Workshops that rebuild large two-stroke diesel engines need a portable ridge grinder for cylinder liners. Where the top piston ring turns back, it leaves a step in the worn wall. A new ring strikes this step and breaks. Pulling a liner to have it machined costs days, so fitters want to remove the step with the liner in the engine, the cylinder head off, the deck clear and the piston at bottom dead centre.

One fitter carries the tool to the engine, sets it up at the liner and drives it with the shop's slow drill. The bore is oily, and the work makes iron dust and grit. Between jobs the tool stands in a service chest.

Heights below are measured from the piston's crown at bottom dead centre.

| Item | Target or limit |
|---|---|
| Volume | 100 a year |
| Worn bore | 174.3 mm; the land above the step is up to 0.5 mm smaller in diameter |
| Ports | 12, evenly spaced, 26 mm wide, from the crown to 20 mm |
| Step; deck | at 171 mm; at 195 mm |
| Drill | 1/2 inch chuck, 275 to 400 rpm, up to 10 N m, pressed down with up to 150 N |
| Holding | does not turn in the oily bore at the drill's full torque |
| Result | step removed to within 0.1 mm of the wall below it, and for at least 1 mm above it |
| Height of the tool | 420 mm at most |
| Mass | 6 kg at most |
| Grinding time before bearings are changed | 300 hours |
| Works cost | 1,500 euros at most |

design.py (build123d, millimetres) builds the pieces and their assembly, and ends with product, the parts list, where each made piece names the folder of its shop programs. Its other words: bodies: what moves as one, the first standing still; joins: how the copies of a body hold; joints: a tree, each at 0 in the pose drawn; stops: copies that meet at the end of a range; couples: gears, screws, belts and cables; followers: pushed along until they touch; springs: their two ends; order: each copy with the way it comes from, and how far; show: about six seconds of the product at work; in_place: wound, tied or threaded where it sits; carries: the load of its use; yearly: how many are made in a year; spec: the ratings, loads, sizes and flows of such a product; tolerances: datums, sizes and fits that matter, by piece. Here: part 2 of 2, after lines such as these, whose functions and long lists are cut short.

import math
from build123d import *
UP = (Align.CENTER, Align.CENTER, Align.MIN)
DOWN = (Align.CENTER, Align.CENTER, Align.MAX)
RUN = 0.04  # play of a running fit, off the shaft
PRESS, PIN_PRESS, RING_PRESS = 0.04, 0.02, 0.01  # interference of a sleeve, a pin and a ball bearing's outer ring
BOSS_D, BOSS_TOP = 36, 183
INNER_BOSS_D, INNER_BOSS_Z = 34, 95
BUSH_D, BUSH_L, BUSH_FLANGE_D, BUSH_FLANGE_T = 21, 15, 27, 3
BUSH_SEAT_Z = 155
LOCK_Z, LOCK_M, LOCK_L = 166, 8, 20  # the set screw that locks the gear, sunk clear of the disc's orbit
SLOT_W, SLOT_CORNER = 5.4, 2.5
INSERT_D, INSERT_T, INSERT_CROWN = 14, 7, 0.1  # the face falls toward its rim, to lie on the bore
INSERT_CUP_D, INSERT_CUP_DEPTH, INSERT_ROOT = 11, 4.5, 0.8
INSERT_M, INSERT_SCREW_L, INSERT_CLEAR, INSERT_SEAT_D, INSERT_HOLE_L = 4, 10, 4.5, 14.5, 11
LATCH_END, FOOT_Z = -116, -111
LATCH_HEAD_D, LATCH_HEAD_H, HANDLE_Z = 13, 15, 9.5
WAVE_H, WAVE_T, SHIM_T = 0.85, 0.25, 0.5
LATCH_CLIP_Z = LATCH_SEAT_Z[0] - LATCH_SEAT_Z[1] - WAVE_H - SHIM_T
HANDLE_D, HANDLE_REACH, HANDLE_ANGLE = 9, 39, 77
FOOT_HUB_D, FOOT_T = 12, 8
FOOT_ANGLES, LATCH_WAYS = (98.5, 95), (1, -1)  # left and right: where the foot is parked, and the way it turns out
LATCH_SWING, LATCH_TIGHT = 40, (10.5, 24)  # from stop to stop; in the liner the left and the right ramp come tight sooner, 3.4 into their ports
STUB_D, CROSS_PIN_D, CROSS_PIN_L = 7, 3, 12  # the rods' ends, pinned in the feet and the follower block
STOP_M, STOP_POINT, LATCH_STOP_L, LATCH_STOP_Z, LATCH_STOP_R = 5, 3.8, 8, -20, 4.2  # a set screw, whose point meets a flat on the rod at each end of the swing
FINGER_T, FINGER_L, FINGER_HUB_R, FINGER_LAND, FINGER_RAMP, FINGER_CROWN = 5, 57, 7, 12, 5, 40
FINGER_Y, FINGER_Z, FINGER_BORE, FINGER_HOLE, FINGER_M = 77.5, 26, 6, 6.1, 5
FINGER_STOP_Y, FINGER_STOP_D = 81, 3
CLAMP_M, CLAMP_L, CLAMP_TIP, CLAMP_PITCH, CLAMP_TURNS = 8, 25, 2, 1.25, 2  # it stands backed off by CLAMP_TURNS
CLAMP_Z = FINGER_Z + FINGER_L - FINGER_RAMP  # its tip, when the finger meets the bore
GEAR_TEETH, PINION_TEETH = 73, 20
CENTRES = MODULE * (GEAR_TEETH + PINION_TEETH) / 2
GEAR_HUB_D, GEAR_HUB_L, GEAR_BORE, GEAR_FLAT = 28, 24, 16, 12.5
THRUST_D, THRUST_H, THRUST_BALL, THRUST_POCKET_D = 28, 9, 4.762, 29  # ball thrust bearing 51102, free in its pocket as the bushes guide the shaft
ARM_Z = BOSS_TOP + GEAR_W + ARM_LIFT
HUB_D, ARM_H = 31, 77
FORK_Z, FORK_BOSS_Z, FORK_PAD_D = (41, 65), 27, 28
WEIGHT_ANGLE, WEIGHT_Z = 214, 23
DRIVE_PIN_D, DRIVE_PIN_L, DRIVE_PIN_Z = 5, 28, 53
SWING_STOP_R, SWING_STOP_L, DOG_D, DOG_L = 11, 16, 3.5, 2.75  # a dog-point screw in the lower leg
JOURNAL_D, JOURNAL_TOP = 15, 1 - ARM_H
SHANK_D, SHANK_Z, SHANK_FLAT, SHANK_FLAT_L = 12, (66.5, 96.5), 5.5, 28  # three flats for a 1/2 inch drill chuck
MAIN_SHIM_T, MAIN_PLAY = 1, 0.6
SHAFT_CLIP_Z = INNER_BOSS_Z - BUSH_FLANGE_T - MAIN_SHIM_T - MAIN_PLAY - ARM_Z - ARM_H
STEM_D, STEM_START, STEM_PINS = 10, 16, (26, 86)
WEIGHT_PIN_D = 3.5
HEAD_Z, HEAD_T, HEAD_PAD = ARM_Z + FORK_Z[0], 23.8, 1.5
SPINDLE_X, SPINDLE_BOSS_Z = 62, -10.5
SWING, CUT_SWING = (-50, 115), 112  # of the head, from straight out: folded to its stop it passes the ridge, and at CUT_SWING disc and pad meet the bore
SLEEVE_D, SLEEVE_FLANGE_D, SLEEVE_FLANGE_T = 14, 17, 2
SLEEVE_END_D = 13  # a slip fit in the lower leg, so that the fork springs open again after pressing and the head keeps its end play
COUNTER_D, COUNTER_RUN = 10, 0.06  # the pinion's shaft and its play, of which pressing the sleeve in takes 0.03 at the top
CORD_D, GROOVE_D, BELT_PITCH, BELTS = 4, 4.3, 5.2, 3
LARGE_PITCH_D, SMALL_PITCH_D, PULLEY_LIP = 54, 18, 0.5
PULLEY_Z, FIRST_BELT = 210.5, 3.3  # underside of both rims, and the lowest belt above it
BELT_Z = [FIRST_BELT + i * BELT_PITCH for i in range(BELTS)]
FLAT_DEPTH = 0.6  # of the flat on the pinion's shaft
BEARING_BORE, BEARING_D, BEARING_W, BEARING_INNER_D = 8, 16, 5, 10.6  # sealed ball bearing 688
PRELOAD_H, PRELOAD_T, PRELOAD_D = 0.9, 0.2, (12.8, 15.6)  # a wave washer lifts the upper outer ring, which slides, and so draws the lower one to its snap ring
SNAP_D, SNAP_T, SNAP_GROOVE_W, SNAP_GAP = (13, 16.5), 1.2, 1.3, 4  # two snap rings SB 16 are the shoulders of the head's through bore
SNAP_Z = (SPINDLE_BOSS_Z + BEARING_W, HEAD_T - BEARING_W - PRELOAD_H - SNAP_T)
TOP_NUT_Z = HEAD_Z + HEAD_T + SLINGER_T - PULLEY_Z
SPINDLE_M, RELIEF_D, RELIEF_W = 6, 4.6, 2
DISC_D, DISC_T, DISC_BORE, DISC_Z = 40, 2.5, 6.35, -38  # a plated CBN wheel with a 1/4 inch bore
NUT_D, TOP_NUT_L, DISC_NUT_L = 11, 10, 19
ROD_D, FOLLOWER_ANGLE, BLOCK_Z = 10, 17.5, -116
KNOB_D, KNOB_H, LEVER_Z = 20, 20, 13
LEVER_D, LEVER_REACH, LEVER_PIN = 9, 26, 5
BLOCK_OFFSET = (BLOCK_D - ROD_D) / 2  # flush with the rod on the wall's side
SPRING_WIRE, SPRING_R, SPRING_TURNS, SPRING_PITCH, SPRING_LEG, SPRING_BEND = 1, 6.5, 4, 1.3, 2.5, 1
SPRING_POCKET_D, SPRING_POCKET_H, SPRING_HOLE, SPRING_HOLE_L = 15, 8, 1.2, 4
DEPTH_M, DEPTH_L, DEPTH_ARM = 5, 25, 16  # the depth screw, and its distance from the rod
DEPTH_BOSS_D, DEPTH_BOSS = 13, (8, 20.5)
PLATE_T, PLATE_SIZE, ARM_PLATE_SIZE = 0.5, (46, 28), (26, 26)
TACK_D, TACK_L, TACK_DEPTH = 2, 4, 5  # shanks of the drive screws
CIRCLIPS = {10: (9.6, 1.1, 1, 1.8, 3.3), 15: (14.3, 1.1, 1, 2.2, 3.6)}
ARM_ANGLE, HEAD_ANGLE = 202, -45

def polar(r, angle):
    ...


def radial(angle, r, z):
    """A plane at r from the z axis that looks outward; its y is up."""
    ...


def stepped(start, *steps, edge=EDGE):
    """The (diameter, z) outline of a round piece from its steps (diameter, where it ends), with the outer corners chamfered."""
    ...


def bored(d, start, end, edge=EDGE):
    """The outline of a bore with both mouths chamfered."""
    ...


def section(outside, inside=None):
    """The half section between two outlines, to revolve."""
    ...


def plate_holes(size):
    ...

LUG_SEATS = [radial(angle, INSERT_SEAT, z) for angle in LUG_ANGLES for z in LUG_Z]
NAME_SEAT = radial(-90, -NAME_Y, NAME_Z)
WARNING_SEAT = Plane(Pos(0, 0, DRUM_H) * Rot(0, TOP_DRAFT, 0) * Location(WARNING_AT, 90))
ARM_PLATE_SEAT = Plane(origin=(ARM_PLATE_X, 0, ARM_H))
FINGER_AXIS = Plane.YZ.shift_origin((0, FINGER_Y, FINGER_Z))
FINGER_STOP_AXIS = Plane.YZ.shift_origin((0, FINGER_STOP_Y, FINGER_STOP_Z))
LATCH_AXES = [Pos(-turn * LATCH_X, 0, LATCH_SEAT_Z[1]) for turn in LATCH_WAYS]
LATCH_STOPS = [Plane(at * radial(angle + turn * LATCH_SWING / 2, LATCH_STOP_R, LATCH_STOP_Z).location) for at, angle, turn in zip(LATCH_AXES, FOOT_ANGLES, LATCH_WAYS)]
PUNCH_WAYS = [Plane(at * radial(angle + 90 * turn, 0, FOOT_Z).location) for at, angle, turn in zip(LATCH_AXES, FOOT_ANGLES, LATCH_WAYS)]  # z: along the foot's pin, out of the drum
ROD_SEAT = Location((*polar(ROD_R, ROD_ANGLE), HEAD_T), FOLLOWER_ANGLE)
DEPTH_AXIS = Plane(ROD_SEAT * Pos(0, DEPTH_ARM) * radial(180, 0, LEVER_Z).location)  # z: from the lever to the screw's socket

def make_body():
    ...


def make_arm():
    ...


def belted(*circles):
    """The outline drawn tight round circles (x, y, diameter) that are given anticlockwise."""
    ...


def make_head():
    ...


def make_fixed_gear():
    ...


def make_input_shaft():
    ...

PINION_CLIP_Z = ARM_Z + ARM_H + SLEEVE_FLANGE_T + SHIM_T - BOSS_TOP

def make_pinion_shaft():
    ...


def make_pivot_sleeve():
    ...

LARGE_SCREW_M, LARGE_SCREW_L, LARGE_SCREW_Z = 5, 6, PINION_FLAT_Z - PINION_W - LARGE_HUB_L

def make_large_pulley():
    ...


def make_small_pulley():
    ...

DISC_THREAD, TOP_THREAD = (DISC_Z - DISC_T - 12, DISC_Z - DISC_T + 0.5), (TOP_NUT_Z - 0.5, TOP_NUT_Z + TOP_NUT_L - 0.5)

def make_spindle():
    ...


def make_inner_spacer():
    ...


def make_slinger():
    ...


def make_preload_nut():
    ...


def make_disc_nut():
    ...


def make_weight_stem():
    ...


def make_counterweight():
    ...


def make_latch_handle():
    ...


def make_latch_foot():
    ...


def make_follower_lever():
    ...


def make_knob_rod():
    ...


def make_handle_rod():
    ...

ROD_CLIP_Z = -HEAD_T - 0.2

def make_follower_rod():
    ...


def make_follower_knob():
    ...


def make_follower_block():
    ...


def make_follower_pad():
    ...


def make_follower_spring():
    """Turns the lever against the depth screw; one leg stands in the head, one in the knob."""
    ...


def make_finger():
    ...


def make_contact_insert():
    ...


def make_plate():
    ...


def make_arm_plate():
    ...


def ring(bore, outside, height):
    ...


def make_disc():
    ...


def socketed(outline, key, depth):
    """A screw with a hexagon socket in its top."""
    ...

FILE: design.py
def make_insert_screw():
    return socketed(stepped(-INSERT_SCREW_L, (INSERT_M, 0), (7, INSERT_M), edge=0.32), 3, 2.2)


def make_set_screw(m, length):
    return socketed(stepped(-length, (m, 0), edge=0.12 * m), m / 2, min(0.39 * length, m))

def make_swing_stop_screw():
    return socketed(stepped(-SWING_STOP_L, (DOG_D, DOG_L - SWING_STOP_L), (STOP_M, 0), edge=0.3), STOP_M / 2, 3)


def make_shoulder_screw():
    return socketed(stepped(-9.5, (FINGER_M, -2.4), (3.86, 0), (FINGER_BORE - 0.02, 16), (10, 20.5), edge=0.2), 3, 2.4)


def make_clamp_screw():
    return socketed([(CLAMP_TIP, 0), (CLAMP_M, (CLAMP_M - CLAMP_TIP) / 2), (CLAMP_M, CLAMP_L - 0.6), (CLAMP_M - 1.2, CLAMP_L)], CLAMP_M / 2, 5)


def make_lock_nut():
    with BuildPart() as nut:
        with BuildSketch():
            RegularPolygon(4, 6, major_radius=False)
        extrude(amount=4.7)
        revolve(section(stepped(0, (9.3, 4.7), edge=0.6)), mode=Mode.INTERSECT)
        Hole(DEPTH_M / 2)
    return nut.part


def make_spring_pin(d, length):
    with BuildPart() as pin:
        revolve(section(stepped(-length / 2, (d, length / 2), edge=d / 10)))
        Hole(0.3 * d)
        Box(0.12 * d, d, length, align=(Align.CENTER, Align.MAX, Align.CENTER), mode=Mode.SUBTRACT)
    return pin.part


def make_drive_screw():
    with BuildPart() as tack:
        Cylinder(1.75, 1.2, align=UP)
        fillet(tack.edges().group_by(Axis.Z)[-1], 1.1)
        Cylinder(TACK_D / 2, TACK_L, align=DOWN)
    return tack.part


def make_circlip(d):
    groove, _, thick, back, lug = CIRCLIPS[d]
    with BuildPart() as clip:
        with BuildSketch():
            with Locations((0, 0.2 * back)):
                Circle(groove / 2 + 0.8 * back)
            Rectangle(2.4 * lug, groove, align=(Align.CENTER, Align.MAX))
            Circle(groove / 2 + lug, mode=Mode.INTERSECT)
            Circle(groove / 2, mode=Mode.SUBTRACT)
            Rectangle(0.6 * lug, 2 * groove, align=(Align.CENTER, Align.MAX), mode=Mode.SUBTRACT)
            with Locations((0, -groove / 2 - 0.35 * lug)), GridLocations(1.5 * lug, 0, 2, 1):
                Circle(0.2 * lug, mode=Mode.SUBTRACT)
        extrude(amount=thick)
    return clip.part


def make_snap_ring():
    with BuildPart() as snap:
        add(ring(*SNAP_D, SNAP_T))
        Box(SNAP_GAP, BEARING_D, 2 * SNAP_T, align=(Align.CENTER, Align.MAX, Align.CENTER), mode=Mode.SUBTRACT)
    return snap.part


def make_wave_washer(diameters, thick, height):
    wave = (height - thick) / 2
    rims = [Edge.make_spline([(*polar(d / 2, a), wave + wave * math.cos(math.radians(3 * a))) for a in range(0, 360, 10)], periodic=True) for d in diameters]
    with BuildPart() as washer:
        extrude(Face.make_surface_from_curves(*rims), thick, dir=(0, 0, 1))
    return washer.part


def make_main_bush():
    with BuildPart() as bush:
        revolve(section(stepped(BUSH_FLANGE_T - BUSH_L, (BUSH_D, 0), (BUSH_FLANGE_D, BUSH_FLANGE_T), edge=0.4), bored(JOURNAL_D, BUSH_FLANGE_T - BUSH_L, BUSH_FLANGE_T, 0.4)))
    return bush.part


def thrust_washer(bore, outside):
    with BuildPart() as washer:
        Cylinder(outside / 2, (THRUST_H - 0.55 * THRUST_BALL) / 2, align=UP)
        Cylinder(bore / 2, THRUST_H, mode=Mode.SUBTRACT)
        fillet(washer.edges().filter_by(GeomType.CIRCLE).group_by(Axis.Z)[0], 0.3)
        with Locations((0, 0, THRUST_H / 2 + 0.02 * THRUST_BALL - 0.02)):
            Torus((JOURNAL_D + THRUST_D) / 4, 0.52 * THRUST_BALL, mode=Mode.SUBTRACT)
    return washer.part


def make_thrust_housing_washer():
    return thrust_washer(JOURNAL_D + 1, THRUST_D)


def make_thrust_balls():
    track = (JOURNAL_D + THRUST_D) / 4
    with BuildPart() as balls:
        Cylinder(track + 0.58 * THRUST_BALL, 0.35 * THRUST_BALL)
        Cylinder(track - 0.58 * THRUST_BALL, THRUST_H, mode=Mode.SUBTRACT)
        with PolarLocations(track, 12):
            Sphere(THRUST_BALL / 2)
    return Pos(0, 0, THRUST_H / 2) * balls.part


def make_thrust_shaft_washer():
    return Location((0, 0, THRUST_H), (180, 0, 0)) * thrust_washer(JOURNAL_D, THRUST_D - 0.2)


def make_belt():
    path = belted((0, 0, LARGE_PITCH_D), (SPINDLE_X, 0, SMALL_PITCH_D)).wire()
    with BuildPart() as belt:
        with BuildSketch(Plane(origin=path @ 0, z_dir=path % 0)):
            Circle(CORD_D / 2)
        sweep(path=path)
    return belt.part


# ---------------------------------------------------------------- where the groups stand

ARM = Location((0, 0, ARM_Z), ARM_ANGLE)
FORK = ARM * Pos(CENTRES, 0)
PINION_AT = FORK * Location((0, 0, BOSS_TOP - ARM_Z), 180 / PINION_TEETH + ARM_ANGLE * GEAR_TEETH / PINION_TEETH)
LARGE_AT = PINION_AT * Pos(0, 0, PULLEY_Z - BOSS_TOP)
HEAD = FORK * Location((0, 0, FORK_Z[0]), HEAD_ANGLE)
SPINDLE_AT = HEAD * Pos(SPINDLE_X, 0, PULLEY_Z - HEAD_Z)
BEARINGS = [HEAD * Pos(SPINDLE_X, 0, z) for z in (SPINDLE_BOSS_Z, HEAD_T - BEARING_W)]
FOLLOWER = HEAD * ROD_SEAT

BLOCK_AT = FOLLOWER * Pos(0, BLOCK_OFFSET) * radial(0, 0, BLOCK_Z).location
DEPTH = HEAD * DEPTH_AXIS.location
WEIGHT_AT = ARM * radial(WEIGHT_ANGLE, 0, WEIGHT_Z).location
LATCHES = [at * Rot(0, 0, angle) for at, angle in zip(LATCH_AXES, FOOT_ANGLES)]
FINGER_AT = FINGER_AXIS.location
CLAMP_AT = Pos(0, FINGER_Y, CLAMP_Z + CLAMP_TURNS * CLAMP_PITCH)

PLATES = [(NAME_SEAT.location, PLATE_SIZE), (WARNING_SEAT.location, PLATE_SIZE), (ARM * ARM_PLATE_SEAT.location, ARM_PLATE_SIZE)]
FLIP = Rot(180, 0, 0)

if __name__ == "__main__":
    insert, insert_screw, tack = make_contact_insert(), make_insert_screw(), make_drive_screw()
    bush, foot, slinger, belt, wave = make_main_bush(), make_latch_foot(), make_slinger(), make_belt(), make_wave_washer((10.2, 16), WAVE_T, WAVE_H)
    shim, clip, pin, stop = ring(10, 16, SHIM_T), make_circlip(10), make_spring_pin(CROSS_PIN_D, CROSS_PIN_L), make_set_screw(STOP_M, LATCH_STOP_L)
    assembly = Compound(children=[
        Location() * make_body(),  # Body-1
        *[seat.location * insert for seat in LUG_SEATS],  # Contact insert
        *[seat.offset(INSERT_T - INSERT_CUP_DEPTH).location * insert_screw for seat in LUG_SEATS],  # Insert screw, thread lock
        PLATES[0][0] * make_plate(),  # Nameplate-1
        PLATES[1][0] * make_plate(),  # Warning plate-1
        PLATES[2][0] * make_arm_plate(),  # Arm plate-1
        *[seat * hole * Pos(0, 0, PLATE_T) * tack for seat, size in PLATES for hole in plate_holes(size)],  # Drive screw
        LATCHES[0] * make_handle_rod(),  # Handle rod-1
        LATCHES[1] * make_knob_rod(),  # Knob rod-1
        LATCHES[0] * radial(HANDLE_ANGLE - FOOT_ANGLES[0], 0, HANDLE_Z).location * make_latch_handle(),  # Latch handle-1
        *[at * Pos(0, 0, FOOT_Z - FOOT_T / 2) * foot for at in LATCHES],  # Latch foot
        *[at * radial(90, 0, FOOT_Z).location * pin for at in LATCHES],  # Foot pin
        *[seat.offset(LATCH_STOP_L).location * stop for seat in LATCH_STOPS],  # Latch stop screw, thread lock
        *[at * Pos(0, 0, LATCH_CLIP_Z + SHIM_T) * wave for at in LATCHES],  # Wave washer
        *[at * Pos(0, 0, LATCH_CLIP_Z) * shim for at in LATCHES],  # Shim
        *[at * Pos(0, 0, LATCH_CLIP_Z) * FLIP * clip for at in LATCHES],  # Circlip
        FINGER_AT * Pos(0, 0, -FINGER_T / 2) * make_finger(),  # Finger-1
        FINGER_AT * Pos(0, 0, SLOT_W / 2) * FLIP * make_shoulder_screw(),  # Finger screw, thread lock-1
        FINGER_STOP_AXIS.location * make_spring_pin(FINGER_STOP_D, 24),  # Finger stop pin-1
        CLAMP_AT * make_clamp_screw(),  # Clamp screw-1
        *[at * bush for at in (Pos(0, 0, BUSH_SEAT_Z), Pos(0, 0, INNER_BOSS_Z) * FLIP)],  # Main bush
        Pos(0, 0, BOSS_TOP) * make_fixed_gear(),  # Fixed gear-1
        radial(90, GEAR_FLAT + LOCK_L, LOCK_Z).location * make_set_screw(LOCK_M, LOCK_L),  # Gear lock screw, thread lock-1
        Pos(0, 0, ARM_Z - THRUST_H) * make_thrust_housing_washer(),  # Thrust housing washer-1
        Pos(0, 0, ARM_Z - THRUST_H) * make_thrust_balls(),  # Thrust balls-1
        Pos(0, 0, ARM_Z - THRUST_H) * make_thrust_shaft_washer(),  # Thrust shaft washer-1
        ARM * make_arm(),  # Arm-1
        ARM * Pos(0, 0, ARM_H) * make_input_shaft(),  # Input shaft-1
        ARM * radial(180, 0, DRIVE_PIN_Z).location * make_spring_pin(DRIVE_PIN_D, DRIVE_PIN_L),  # Drive pin-1
        ARM * Pos(0, 0, ARM_H + SHAFT_CLIP_Z) * ring(JOURNAL_D, 21, MAIN_SHIM_T),  # Main shim-1
        ARM * Pos(0, 0, ARM_H + SHAFT_CLIP_Z) * FLIP * make_circlip(JOURNAL_D),  # Main circlip-1
        WEIGHT_AT * make_weight_stem(),  # Weight stem-1
        WEIGHT_AT * make_counterweight(),  # Counterweight-1
        WEIGHT_AT * radial(0, 0, STEM_PINS[0]).location * make_spring_pin(WEIGHT_PIN_D, 20),  # Stem pin-1
        WEIGHT_AT * radial(0, 0, STEM_PINS[1]).location * make_spring_pin(WEIGHT_PIN_D, 40),  # Weight pin-1
        FORK * Pos(0, 0, ARM_H) * make_pivot_sleeve(),  # Pivot sleeve-1
        FORK * Pos(-SWING_STOP_R, 0, FORK_BOSS_Z + 0.5) * FLIP * make_swing_stop_screw(),  # Swing stop screw, thread lock-1
        PINION_AT * make_pinion_shaft(),  # Pinion shaft-1
        PINION_AT * Pos(0, 0, PINION_CLIP_Z - SHIM_T) * shim,  # Shim-3
        PINION_AT * Pos(0, 0, PINION_CLIP_Z) * clip,  # Circlip-3
        LARGE_AT * make_large_pulley(),  # Large pulley-1
        LARGE_AT * radial(0, COUNTER_D / 2 - FLAT_DEPTH + LARGE_SCREW_L, LARGE_SCREW_Z).location * make_set_screw(LARGE_SCREW_M, LARGE_SCREW_L),  # Large pulley screw, thread lock-1
        HEAD * make_head(),  # Head-1
        *[HEAD * Pos(0, 0, PULLEY_Z - HEAD_Z + z) * belt for z in BELT_Z],  # Belt
        *[at * ring(BEARING_INNER_D + 0.1, BEARING_D, BEARING_W) for at in BEARINGS],  # Bearing outer ring
        *[at * ring(BEARING_BORE, BEARING_INNER_D, BEARING_W) for at in BEARINGS],  # Bearing inner ring
        *[HEAD * Pos(SPINDLE_X, 0, z) * make_snap_ring() for z in SNAP_Z],  # Snap ring
        BEARINGS[1] * Pos(0, 0, -PRELOAD_H) * make_wave_washer(PRELOAD_D, PRELOAD_T, PRELOAD_H),  # Preload washer-1
        BEARINGS[0] * Pos(0, 0, BEARING_W) * make_inner_spacer(),  # Inner spacer-1
        *[at * slinger for at in (BEARINGS[0] * FLIP, BEARINGS[1] * Pos(0, 0, BEARING_W))],  # Slinger
        SPINDLE_AT * make_spindle(),  # Spindle-1
        SPINDLE_AT * make_small_pulley(),  # Small pulley-1
        SPINDLE_AT * Pos(0, 0, TOP_NUT_Z) * make_preload_nut(),  # Preload nut, thread lock-1
        SPINDLE_AT * Pos(0, 0, DISC_Z - DISC_T) * make_disc(),  # Disc-1
        SPINDLE_AT * Pos(0, 0, DISC_Z - DISC_T) * FLIP * make_disc_nut(),  # Disc nut-1
        FOLLOWER * make_follower_rod(),  # Follower rod-1
        FOLLOWER * make_follower_knob(),  # Follower knob-1
        FOLLOWER * make_follower_spring(),  # Follower spring-1
        FOLLOWER * Pos(0, 0, ROD_CLIP_Z) * FLIP * clip,  # Rod circlip-1
        FOLLOWER * radial(90, 0, LEVER_Z).location * make_follower_lever(),  # Follower lever-1
        BLOCK_AT * make_follower_block(),  # Follower block-1
        BLOCK_AT * Rot(0, 90, 0) * pin,  # Block pin-1
        BLOCK_AT * make_follower_pad(),  # Follower pad-1
        DEPTH * Pos(0, 0, LEVER_D / 2 + DEPTH_L) * make_set_screw(DEPTH_M, DEPTH_L),  # Depth screw-1
        DEPTH * Pos(0, 0, DEPTH_BOSS[1]) * make_lock_nut(),  # Lock nut-1
    ])

BLACK, GREY = "blackened steel", "#b4b8b0 paint"
FREE_CUTTING, ALLOY = "free-cutting steel 11SMnPb30", "alloy steel 42CrMo4"


def made(folder, material=FREE_CUTTING, finish=BLACK, **more):
    return {"folder": folder, "material": material, "finish": finish, **more}


def bought(name, material="spring steel", finish=BLACK, **more):
    return {"bought": name, "material": material, "finish": finish, **more}


def thread(male, d, pitch, z0, z1):
    return {"male": male, "d": d, "pitch": pitch, "from": [0, 0, z0], "to": [0, 0, z1]}


def way(place, x=0, y=0, z=1):
    """A direction of a placed piece, in the product's frame."""
    return list((place * Pos(x, y, z)).position - place.position)


def hinge(name, on, place, **more):
    return {"name": name, "type": "hinge", "on": on, "moves": name, "at": list(place.position), "axis": way(place), **more}


def copies(name, *numbers):
    return [f"{name}-{n}" for n in numbers]


def put(names, direction, travel):
    return {"put": names if isinstance(names, list) else [names], "from": direction, "travel": travel}


ABOVE, BELOW = [0, 0, 1], [0, 0, -1]
SLEEVE_SEATS = ((SLEEVE_D + PRESS, ARM_H - 5), (SLEEVE_END_D - RUN / 2, FORK_BOSS_Z + 5))
THRUST = "thrust ball bearing 51102, 15 x 28 x 9"

product = {
    "name": "Orbital cylinder ridge grinder",
    "yearly": 100,
    "pieces": {
        "Body": made("body", "aluminium A356", GREY),  # the three castings are aged to T6 before they are machined, which no step lists
        "Arm": made("arm", "aluminium A356", GREY),
        "Head": made("head", "aluminium A356", GREY),
        "Fixed gear": made("fixed_gear", "steel C45"),
        "Input shaft": made("input_shaft", ALLOY),
        "Pinion shaft": made("pinion_shaft", "case-hardening steel 16MnCr5"),
        "Pivot sleeve": made("pivot_sleeve", "sintered bronze", "bronze"),  # from oil-soaked bar, SAE 841: its pores oil the journal and the head's pivot, and no grease gets to the belts
        "Large pulley": made("large_pulley", "aluminium 6061-T6", "black anodised"),  # light, so that the counterweight balances the arm
        "Small pulley": made("small_pulley"),
        "Spindle": made("spindle", ALLOY, threads=[thread(True, SPINDLE_M, 1, DISC_THREAD[0], DISC_THREAD[1] - RELIEF_W), thread(True, SPINDLE_M, 1, TOP_THREAD[0] + RELIEF_W, TOP_THREAD[1])]),
        "Inner spacer": made("inner_spacer"),
        "Slinger": made("slinger", "brass C360", "brass"),
        "Preload nut, thread lock": made("preload_nut", threads=[thread(False, SPINDLE_M, 1, 0, TOP_NUT_L)]),
        "Disc nut": made("disc_nut", threads=[thread(False, SPINDLE_M, 1, 0, DISC_NUT_L)]),
        "Counterweight": made("counterweight"),
        "Weight stem": made("weight_stem", "steel C45"),
        "Follower rod": made("follower_rod", "steel C45"),
        "Follower knob": made("follower_knob"),
        "Follower lever": made("follower_lever", "steel C45"),
        "Follower block": made("follower_block"),
        "Follower pad": made("follower_pad", "acetal (POM)", "#d8d6a8 plastic"),
        "Follower spring": made("follower_spring", "spring steel", "steel", flexible=True),
        "Handle rod": made("handle_rod", "steel C45"),
        "Knob rod": made("knob_rod", "steel C45"),
        "Latch handle": made("latch_handle", "steel C45"),
        "Latch foot": made("latch_foot", "steel C45"),
        "Finger": made("finger", "steel C45"),
        "Contact insert": made("contact_insert", "case-hardening steel 16MnCr5"),
        "Nameplate": made("plate", "aluminium 5052-H32", "black paint"),
        "Warning plate": made("plate", "aluminium 5052-H32", "#c0282d paint"),
        "Arm plate": made("arm_plate", "aluminium 5052-H32", "#c0282d paint"),
        "Insert screw, thread lock": {"bought": "ISO4762 M4x10", "finish": BLACK},
        "Gear lock screw, thread lock": {"bought": "ISO4026 M8x20", "finish": BLACK},
        "Large pulley screw, thread lock": {"bought": "ISO4026 M5x6", "finish": BLACK},
        "Latch stop screw, thread lock": {"bought": "ISO4026 M5x8", "finish": BLACK},
        "Depth screw": {"bought": "ISO4026 M5x25", "finish": "zinc steel"},
        "Lock nut": {"bought": "ISO4032 M5", "finish": "zinc steel"},
        "Finger screw, thread lock": bought("shoulder screw 6 x 16, M5, ISO 7379, 12.9", "alloy steel 12.9", threads=[thread(True, FINGER_M, 0.8, -2.4, -9.5)]),
        "Clamp screw": bought("socket set screw with cone point, ISO 4027 M8 x 25, 45H", "hardened alloy steel 45H", threads=[thread(True, CLAMP_M, CLAMP_PITCH, CLAMP_L, (CLAMP_M - CLAMP_TIP) / 2)]),
        "Swing stop screw, thread lock": bought("socket set screw with dog point, ISO 4028 M5 x 16, 45H", "hardened alloy steel 45H", threads=[thread(True, STOP_M, 0.8, 0, DOG_L - SWING_STOP_L)]),
        "Disc": bought("electroplated CBN grinding wheel 40 x 2.5 x 6.35, rim bevelled 0.5 x 45 degrees, grit B181", "steel core, CBN grit in nickel", "dark grey steel"),
        "Drive screw": bought("grooved pin 2 x 4, round head, steel, ISO 8746", "mild steel", "zinc steel"),
        "Drive pin": bought("slotted spring pin ISO 8752 5 x 28, heavy duty"),
        "Stem pin": bought("slotted spring pin ISO 8752 3.5 x 20, heavy duty"),
        "Weight pin": bought("slotted spring pin ISO 8752 3.5 x 40, heavy duty"),
        "Block pin": bought("slotted spring pin ISO 8752 3 x 12, heavy duty"),
        "Foot pin": bought("slotted spring pin ISO 8752 3 x 12, heavy duty"),
        "Finger stop pin": bought("slotted spring pin ISO 8752 3 x 24, heavy duty"),
        "Wave washer": bought("wave spring washer 10 x 16 x 0.25, for 10 mm shaft, 60 N", finish="steel", flexible=True),
        "Preload washer": bought("wave spring washer for bearing 688, 15.6 x 12.8 x 0.2, 20 N", finish="steel", flexible=True),
        "Shim": bought("shim ring 10 x 16 x 0.5, steel, DIN 988", "steel strip, cold rolled", "steel"),
        "Main shim": bought("shim ring 15 x 21 x 1, steel, DIN 988", "steel strip, cold rolled", "steel"),
        "Circlip": bought("shaft circlip DIN 471 10 x 1, groove 9.6 x 1.1", flexible=True),
        "Rod circlip": bought("shaft circlip DIN 471 10 x 1, groove 9.6 x 1.1", flexible=True),
        "Snap ring": bought("flat snap ring for bores SB 16, 1.2 thick, groove 16.5 x 1.3", flexible=True),
        "Main circlip": bought("shaft circlip DIN 471 15 x 1, groove 14.3 x 1.1", flexible=True),
        "Main bush": bought("flanged sintered bush 15 x 21 x 15, flange 27 x 3", "sintered bronze SINT-A50, oil-soaked", "bronze"),  # sold oversize, drawn as pressed in
        "Thrust housing washer": bought(THRUST, "bearing steel 100Cr6", "ground steel", grams=8.9),
        "Thrust balls": bought(THRUST, "bearing steel 100Cr6 balls in a pressed steel cage", "bright steel", grams=6),
        "Thrust shaft washer": bought(THRUST, "bearing steel 100Cr6", "ground steel", grams=9.1),
        "Bearing outer ring": {"bought": "BEARING 688"},
        "Bearing inner ring": {"bought": "BEARING 688"},
        "Belt": bought("round drive belt 4 mm, endless, 225 long", "polyurethane rubber, 85 Shore A", "black rubber"),
    },
    "bodies": {
        "frame": ["Body-1"],
        "orbit": ["Arm-1", "Input shaft-1", "Drive pin-1", "Main shim-1", "Main circlip-1", "Thrust shaft washer-1", "Weight stem-1", "Counterweight-1", "Stem pin-1", "Weight pin-1",
                  "Pivot sleeve-1", "Swing stop screw, thread lock-1", "Arm plate-1", *copies("Drive screw", 9, 10, 11, 12)],
        "pinion": ["Pinion shaft-1", "Large pulley-1", "Large pulley screw, thread lock-1", "Shim-3", "Circlip-3"],
        "swing": ["Head-1", "Preload washer-1", "Lock nut-1", "Follower spring-1", *copies("Snap ring", 1, 2), *copies("Bearing outer ring", 1, 2), *copies("Belt", 1, 2, 3)],
        "spindle": ["Spindle-1", "Small pulley-1", "Inner spacer-1", "Preload nut, thread lock-1", "Disc-1", "Disc nut-1", *copies("Bearing inner ring", 1, 2), *copies("Slinger", 1, 2)],
        "follower": ["Follower rod-1", "Follower knob-1", "Follower lever-1", "Follower block-1", "Follower pad-1", "Block pin-1", "Rod circlip-1"],
        "depth": ["Depth screw-1"],
        "left latch": ["Handle rod-1", "Latch handle-1", "Latch foot-1", "Foot pin-1", "Shim-1", "Circlip-1"],
        "right latch": ["Knob rod-1", "Latch foot-2", "Foot pin-2", "Shim-2", "Circlip-2"],
        "finger": ["Finger-1"],
        "clamp": ["Clamp screw-1"],
        "cage": ["Thrust balls-1"],
    },
    "joins": [[a, b, "press"] for b, pressed in {
        "Body-1": ["Main bush-1", "Main bush-2", "Finger stop pin-1", *copies("Drive screw", *range(1, 9))],
        "Arm-1": ["Drive pin-1", "Stem pin-1", "Pivot sleeve-1", *copies("Drive screw", 9, 10, 11, 12)],
        "Head-1": ["Bearing outer ring-1"],
        "Spindle-1": ["Small pulley-1"],
        "Input shaft-1": ["Drive pin-1"],
        "Weight stem-1": ["Stem pin-1", "Weight pin-1"],
        "Counterweight-1": ["Weight pin-1"],
        "Follower knob-1": ["Follower lever-1"],
        "Follower rod-1": ["Follower lever-1", "Block pin-1"],
        "Follower block-1": ["Block pin-1", "Follower pad-1"],
        "Handle rod-1": ["Latch handle-1", "Foot pin-1"],
        "Knob rod-1": ["Foot pin-2"],
        "Latch foot-1": ["Foot pin-1"],
        "Latch foot-2": ["Foot pin-2"],
    }.items() for a in pressed] + [[a, b, "snap"] for a, b in {
        "Circlip-1": "Handle rod-1", "Circlip-2": "Knob rod-1", "Circlip-3": "Pinion shaft-1", "Rod circlip-1": "Follower rod-1", "Main circlip-1": "Input shaft-1",
        "Snap ring-1": "Head-1", "Snap ring-2": "Head-1"}.items()],
    "joints": [
        hinge("orbit", "frame", ARM),
        hinge("cage", "frame", ARM),
        hinge("pinion", "orbit", FORK),
        hinge("swing", "orbit", FORK, range=[end - HEAD_ANGLE for end in SWING], holds_by="load"),  # its own mass throws the head against the work
        hinge("spindle", "swing", SPINDLE_AT),
        hinge("follower", "swing", FOLLOWER, range=[-39, 9.7]),
        {**hinge("depth", "swing", DEPTH, range=[-1800, 9500], holds_by=["Lock nut-1", "Depth screw-1"], comes_out=True, after={"swing": -HEAD_ANGLE}), "type": "screw", "pitch": 0.8},
        hinge("left latch", "frame", LATCHES[0], range=[0, LATCH_SWING], holds_by=["Wave washer-1", "Shim-1"]),
        hinge("right latch", "frame", LATCHES[1], range=[-LATCH_SWING, 0], holds_by=["Wave washer-2", "Shim-2"]),
        hinge("finger", "frame", FINGER_AT, range=[0, 92.3], holds_by="load"),  # the bore's edge folds it as the drum goes in
        {**hinge("clamp", "frame", CLAMP_AT, range=[-360 * CLAMP_TURNS, 7500], comes_out=True, after={"finger": 90}), "type": "screw", "pitch": CLAMP_PITCH},
    ],

    "stops": [
        *[{"joint": "swing", "at": end - HEAD_ANGLE, "between": ["Head-1", "Swing stop screw, thread lock-1"]} for end in SWING],
        {"joint": "follower", "at": -39, "between": ["Follower lever-1", "Preload nut, thread lock-1"]},
        *[{"joint": "left latch", "at": end, "between": ["Handle rod-1", "Latch stop screw, thread lock-1"]} for end in (0, LATCH_SWING)],
        *[{"joint": "right latch", "at": end, "between": ["Knob rod-1", "Latch stop screw, thread lock-2"]} for end in (-LATCH_SWING, 0)],
        {"joint": "finger", "at": 0, "between": ["Finger-1", "Finger stop pin-1"]},
        {"joint": "finger", "at": 92.3, "between": ["Finger-1", "Clamp screw-1"]},
        {"joint": "clamp", "at": -360 * CLAMP_TURNS, "between": ["Clamp screw-1", "Finger-1"]},
    ],

    "couples": [
        {"follows": "pinion", "drive": "orbit", "ratio": GEAR_TEETH / PINION_TEETH, "between": ["Pinion shaft-1", "Fixed gear-1"]},
        {"follows": "spindle", "drive": "pinion", "between": ["Small pulley-1", "Large pulley-1"], "belt": "Belt-1"},  # all three belts drive alike
    ],
    "followers": [{"joint": "follower", "between": ["Follower lever-1", "Depth screw-1"], "toward": 1}],
    "springs": [{"copy": "Follower spring-1", "from": ["swing", list((FOLLOWER * Pos(SPRING_R, -SPRING_BEND, -SPRING_LEG)).position)],
                 "to": ["follower", list((FOLLOWER * Pos(SPRING_R, SPRING_BEND, SPRING_POCKET_H + SPRING_LEG)).position)]}],
    "order": [
        {"put": ["Body-1"]},
        put("Main bush-1", ABOVE, 50), put("Main bush-2", BELOW, 110),
        *[put(f"{name}-{n}", list(seat.z_dir), 25) for n, seat in enumerate(LUG_SEATS, 1) for name in ("Contact insert", "Insert screw, thread lock")],
        put("Nameplate-1", [0, -1, 0], 10), put(copies("Drive screw", 1, 2, 3, 4), [0, -1, 0], 10),
        put("Warning plate-1", ABOVE, 10), put(copies("Drive screw", 5, 6, 7, 8), ABOVE, 10),
        {"group": "handle", "steps": [{"put": ["Handle rod-1"]}, put("Latch handle-1", [*polar(1, HANDLE_ANGLE), 0], 20)]},
        put("@handle", ABOVE, 140), put("Knob rod-1", ABOVE, 140),
        *[put(copies(name, 1, 2), BELOW, 40) for name in ("Wave washer", "Shim", "Circlip", "Latch foot")],
        *[put(f"Foot pin-{n}", list(-punch.z_dir), 25) for n, punch in enumerate(PUNCH_WAYS, 1)],
        *[put(f"Latch stop screw, thread lock-{n}", list(seat.z_dir), 15) for n, seat in enumerate(LATCH_STOPS, 1)],
        put("Finger stop pin-1", [1, 0, 0], 30), put("Finger-1", [0, 1, 0], 25), put("Finger screw, thread lock-1", [-1, 0, 0], 30), put("Clamp screw-1", ABOVE, 30),
        put("Fixed gear-1", ABOVE, 30), put("Gear lock screw, thread lock-1", [0, 1, 0], 30), put(["Thrust housing washer-1", "Thrust balls-1", "Thrust shaft washer-1"], ABOVE, 15),
        {"group": "head", "steps": [
            {"put": ["Head-1"]},
            put("Snap ring-1", BELOW, 10), put("Snap ring-2", ABOVE, 10), put(["Bearing outer ring-1", "Bearing inner ring-1"], BELOW, 10),
            put("Inner spacer-1", ABOVE, 35), put("Preload washer-1", ABOVE, 10), put(["Bearing outer ring-2", "Bearing inner ring-2"], ABOVE, 10),
            {"group": "spindle", "steps": [{"put": ["Spindle-1"]}, put("Small pulley-1", ABOVE, 70), put("Slinger-1", ABOVE, 55)]},
            put("@spindle", BELOW, 55), put("Slinger-2", ABOVE, 15), put("Preload nut, thread lock-1", ABOVE, 15), put("Disc-1", BELOW, 20), put("Disc nut-1", BELOW, 20),
            {"group": "rod", "steps": [{"put": ["Follower rod-1"]}, put("Rod circlip-1", ABOVE, 50), put("Follower block-1", BELOW, 15),
                                       put("Block pin-1", way(FOLLOWER, 0, 1, 0), 20), put("Follower pad-1", way(FOLLOWER, 1, 0, 0), 15)]},
            put("@rod", BELOW, 50), put("Follower spring-1", ABOVE, 25), put("Follower knob-1", ABOVE, 25), put("Follower lever-1", way(FOLLOWER, 0, 1, 0), 25),
            put("Depth screw-1", way(DEPTH), 20), put("Lock nut-1", way(DEPTH), 12)]},
        {"group": "arm", "steps": [
            {"put": ["Input shaft-1"]},  # it lies in a V-block at each end of the hub, and these take the force of pressing the drive pin
            put("Arm-1", BELOW, 195), put("Drive pin-1", way(ARM, -1, 0, 0), 35), put("Arm plate-1", ABOVE, 10), put(copies("Drive screw", 9, 10, 11, 12), ABOVE, 10),
            put("Weight stem-1", way(WEIGHT_AT), 25), put("Stem pin-1", way(WEIGHT_AT, -1, 0, 0), 25), put("Counterweight-1", way(WEIGHT_AT), 55), put("Weight pin-1", way(WEIGHT_AT, -1, 0, 0), 45),
            put("@head", way(HEAD, 1, 0, 0), 50), put("Pivot sleeve-1", ABOVE, 55), put("Swing stop screw, thread lock-1", BELOW, 25),
            {"group": "pinion", "steps": [{"put": ["Pinion shaft-1"]}, put("Large pulley-1", ABOVE, 90), put("Large pulley screw, thread lock-1", way(LARGE_AT, 1, 0, 0), 15)]},
            put("@pinion", BELOW, 60), put("Shim-3", ABOVE, 10), put("Circlip-3", ABOVE, 10),
            *[{"put": [name], "in_place": "wound"} for name in copies("Belt", 3, 2, 1)]]},  # endless, and stretched over the rims by 8 %
        put("@arm", ABOVE, 120), put("Main shim-1", BELOW, 100), put("Main circlip-1", BELOW, 100),
    ],
    "show": [
        {"move": {"finger": 90, "swing": SWING[1] - HEAD_ANGLE}, "seconds": 1},  # finger and head fold in, as the tool is lowered onto the piston
        {"move": {"left latch": LATCH_TIGHT[0], "right latch": -LATCH_TIGHT[1], "clamp": -360 * CLAMP_TURNS}, "seconds": 1},  # the feet wedge in the ports, and the clamp is tightened
        {"move": {"orbit": -270, "swing": CUT_SWING - HEAD_ANGLE}, "seconds": 1.5},  # the drill starts, and the head flies out against the ridge
        {"move": {"orbit": -1080}, "seconds": 2.5, "steady": True},
    ],
    "carries": [{"on": ["Input shaft-1"], "newtons": 150}],
    "tolerances": {"Pivot sleeve": {"features": [{"at": [d / 2, 0, z - ARM_H], "size": "h6"} for d, z in SLEEVE_SEATS]},
                   "Arm": {"features": [{"at": [CENTRES, 0, z], "size": "H6"} for _, z in SLEEVE_SEATS]}},
    "spec": {"size": [None, None, ARM_Z + ARM_H + SHANK_Z[1]], "grams": 5200, "rpm": 400,
             "loads": [{"joint": "orbit", "newton_metres": 10}, {"joint": "clamp", "newton_metres": 4}, {"on": "Disc-1", "newtons": 50, "way": way(HEAD, 0, 1, 0)}]},
}
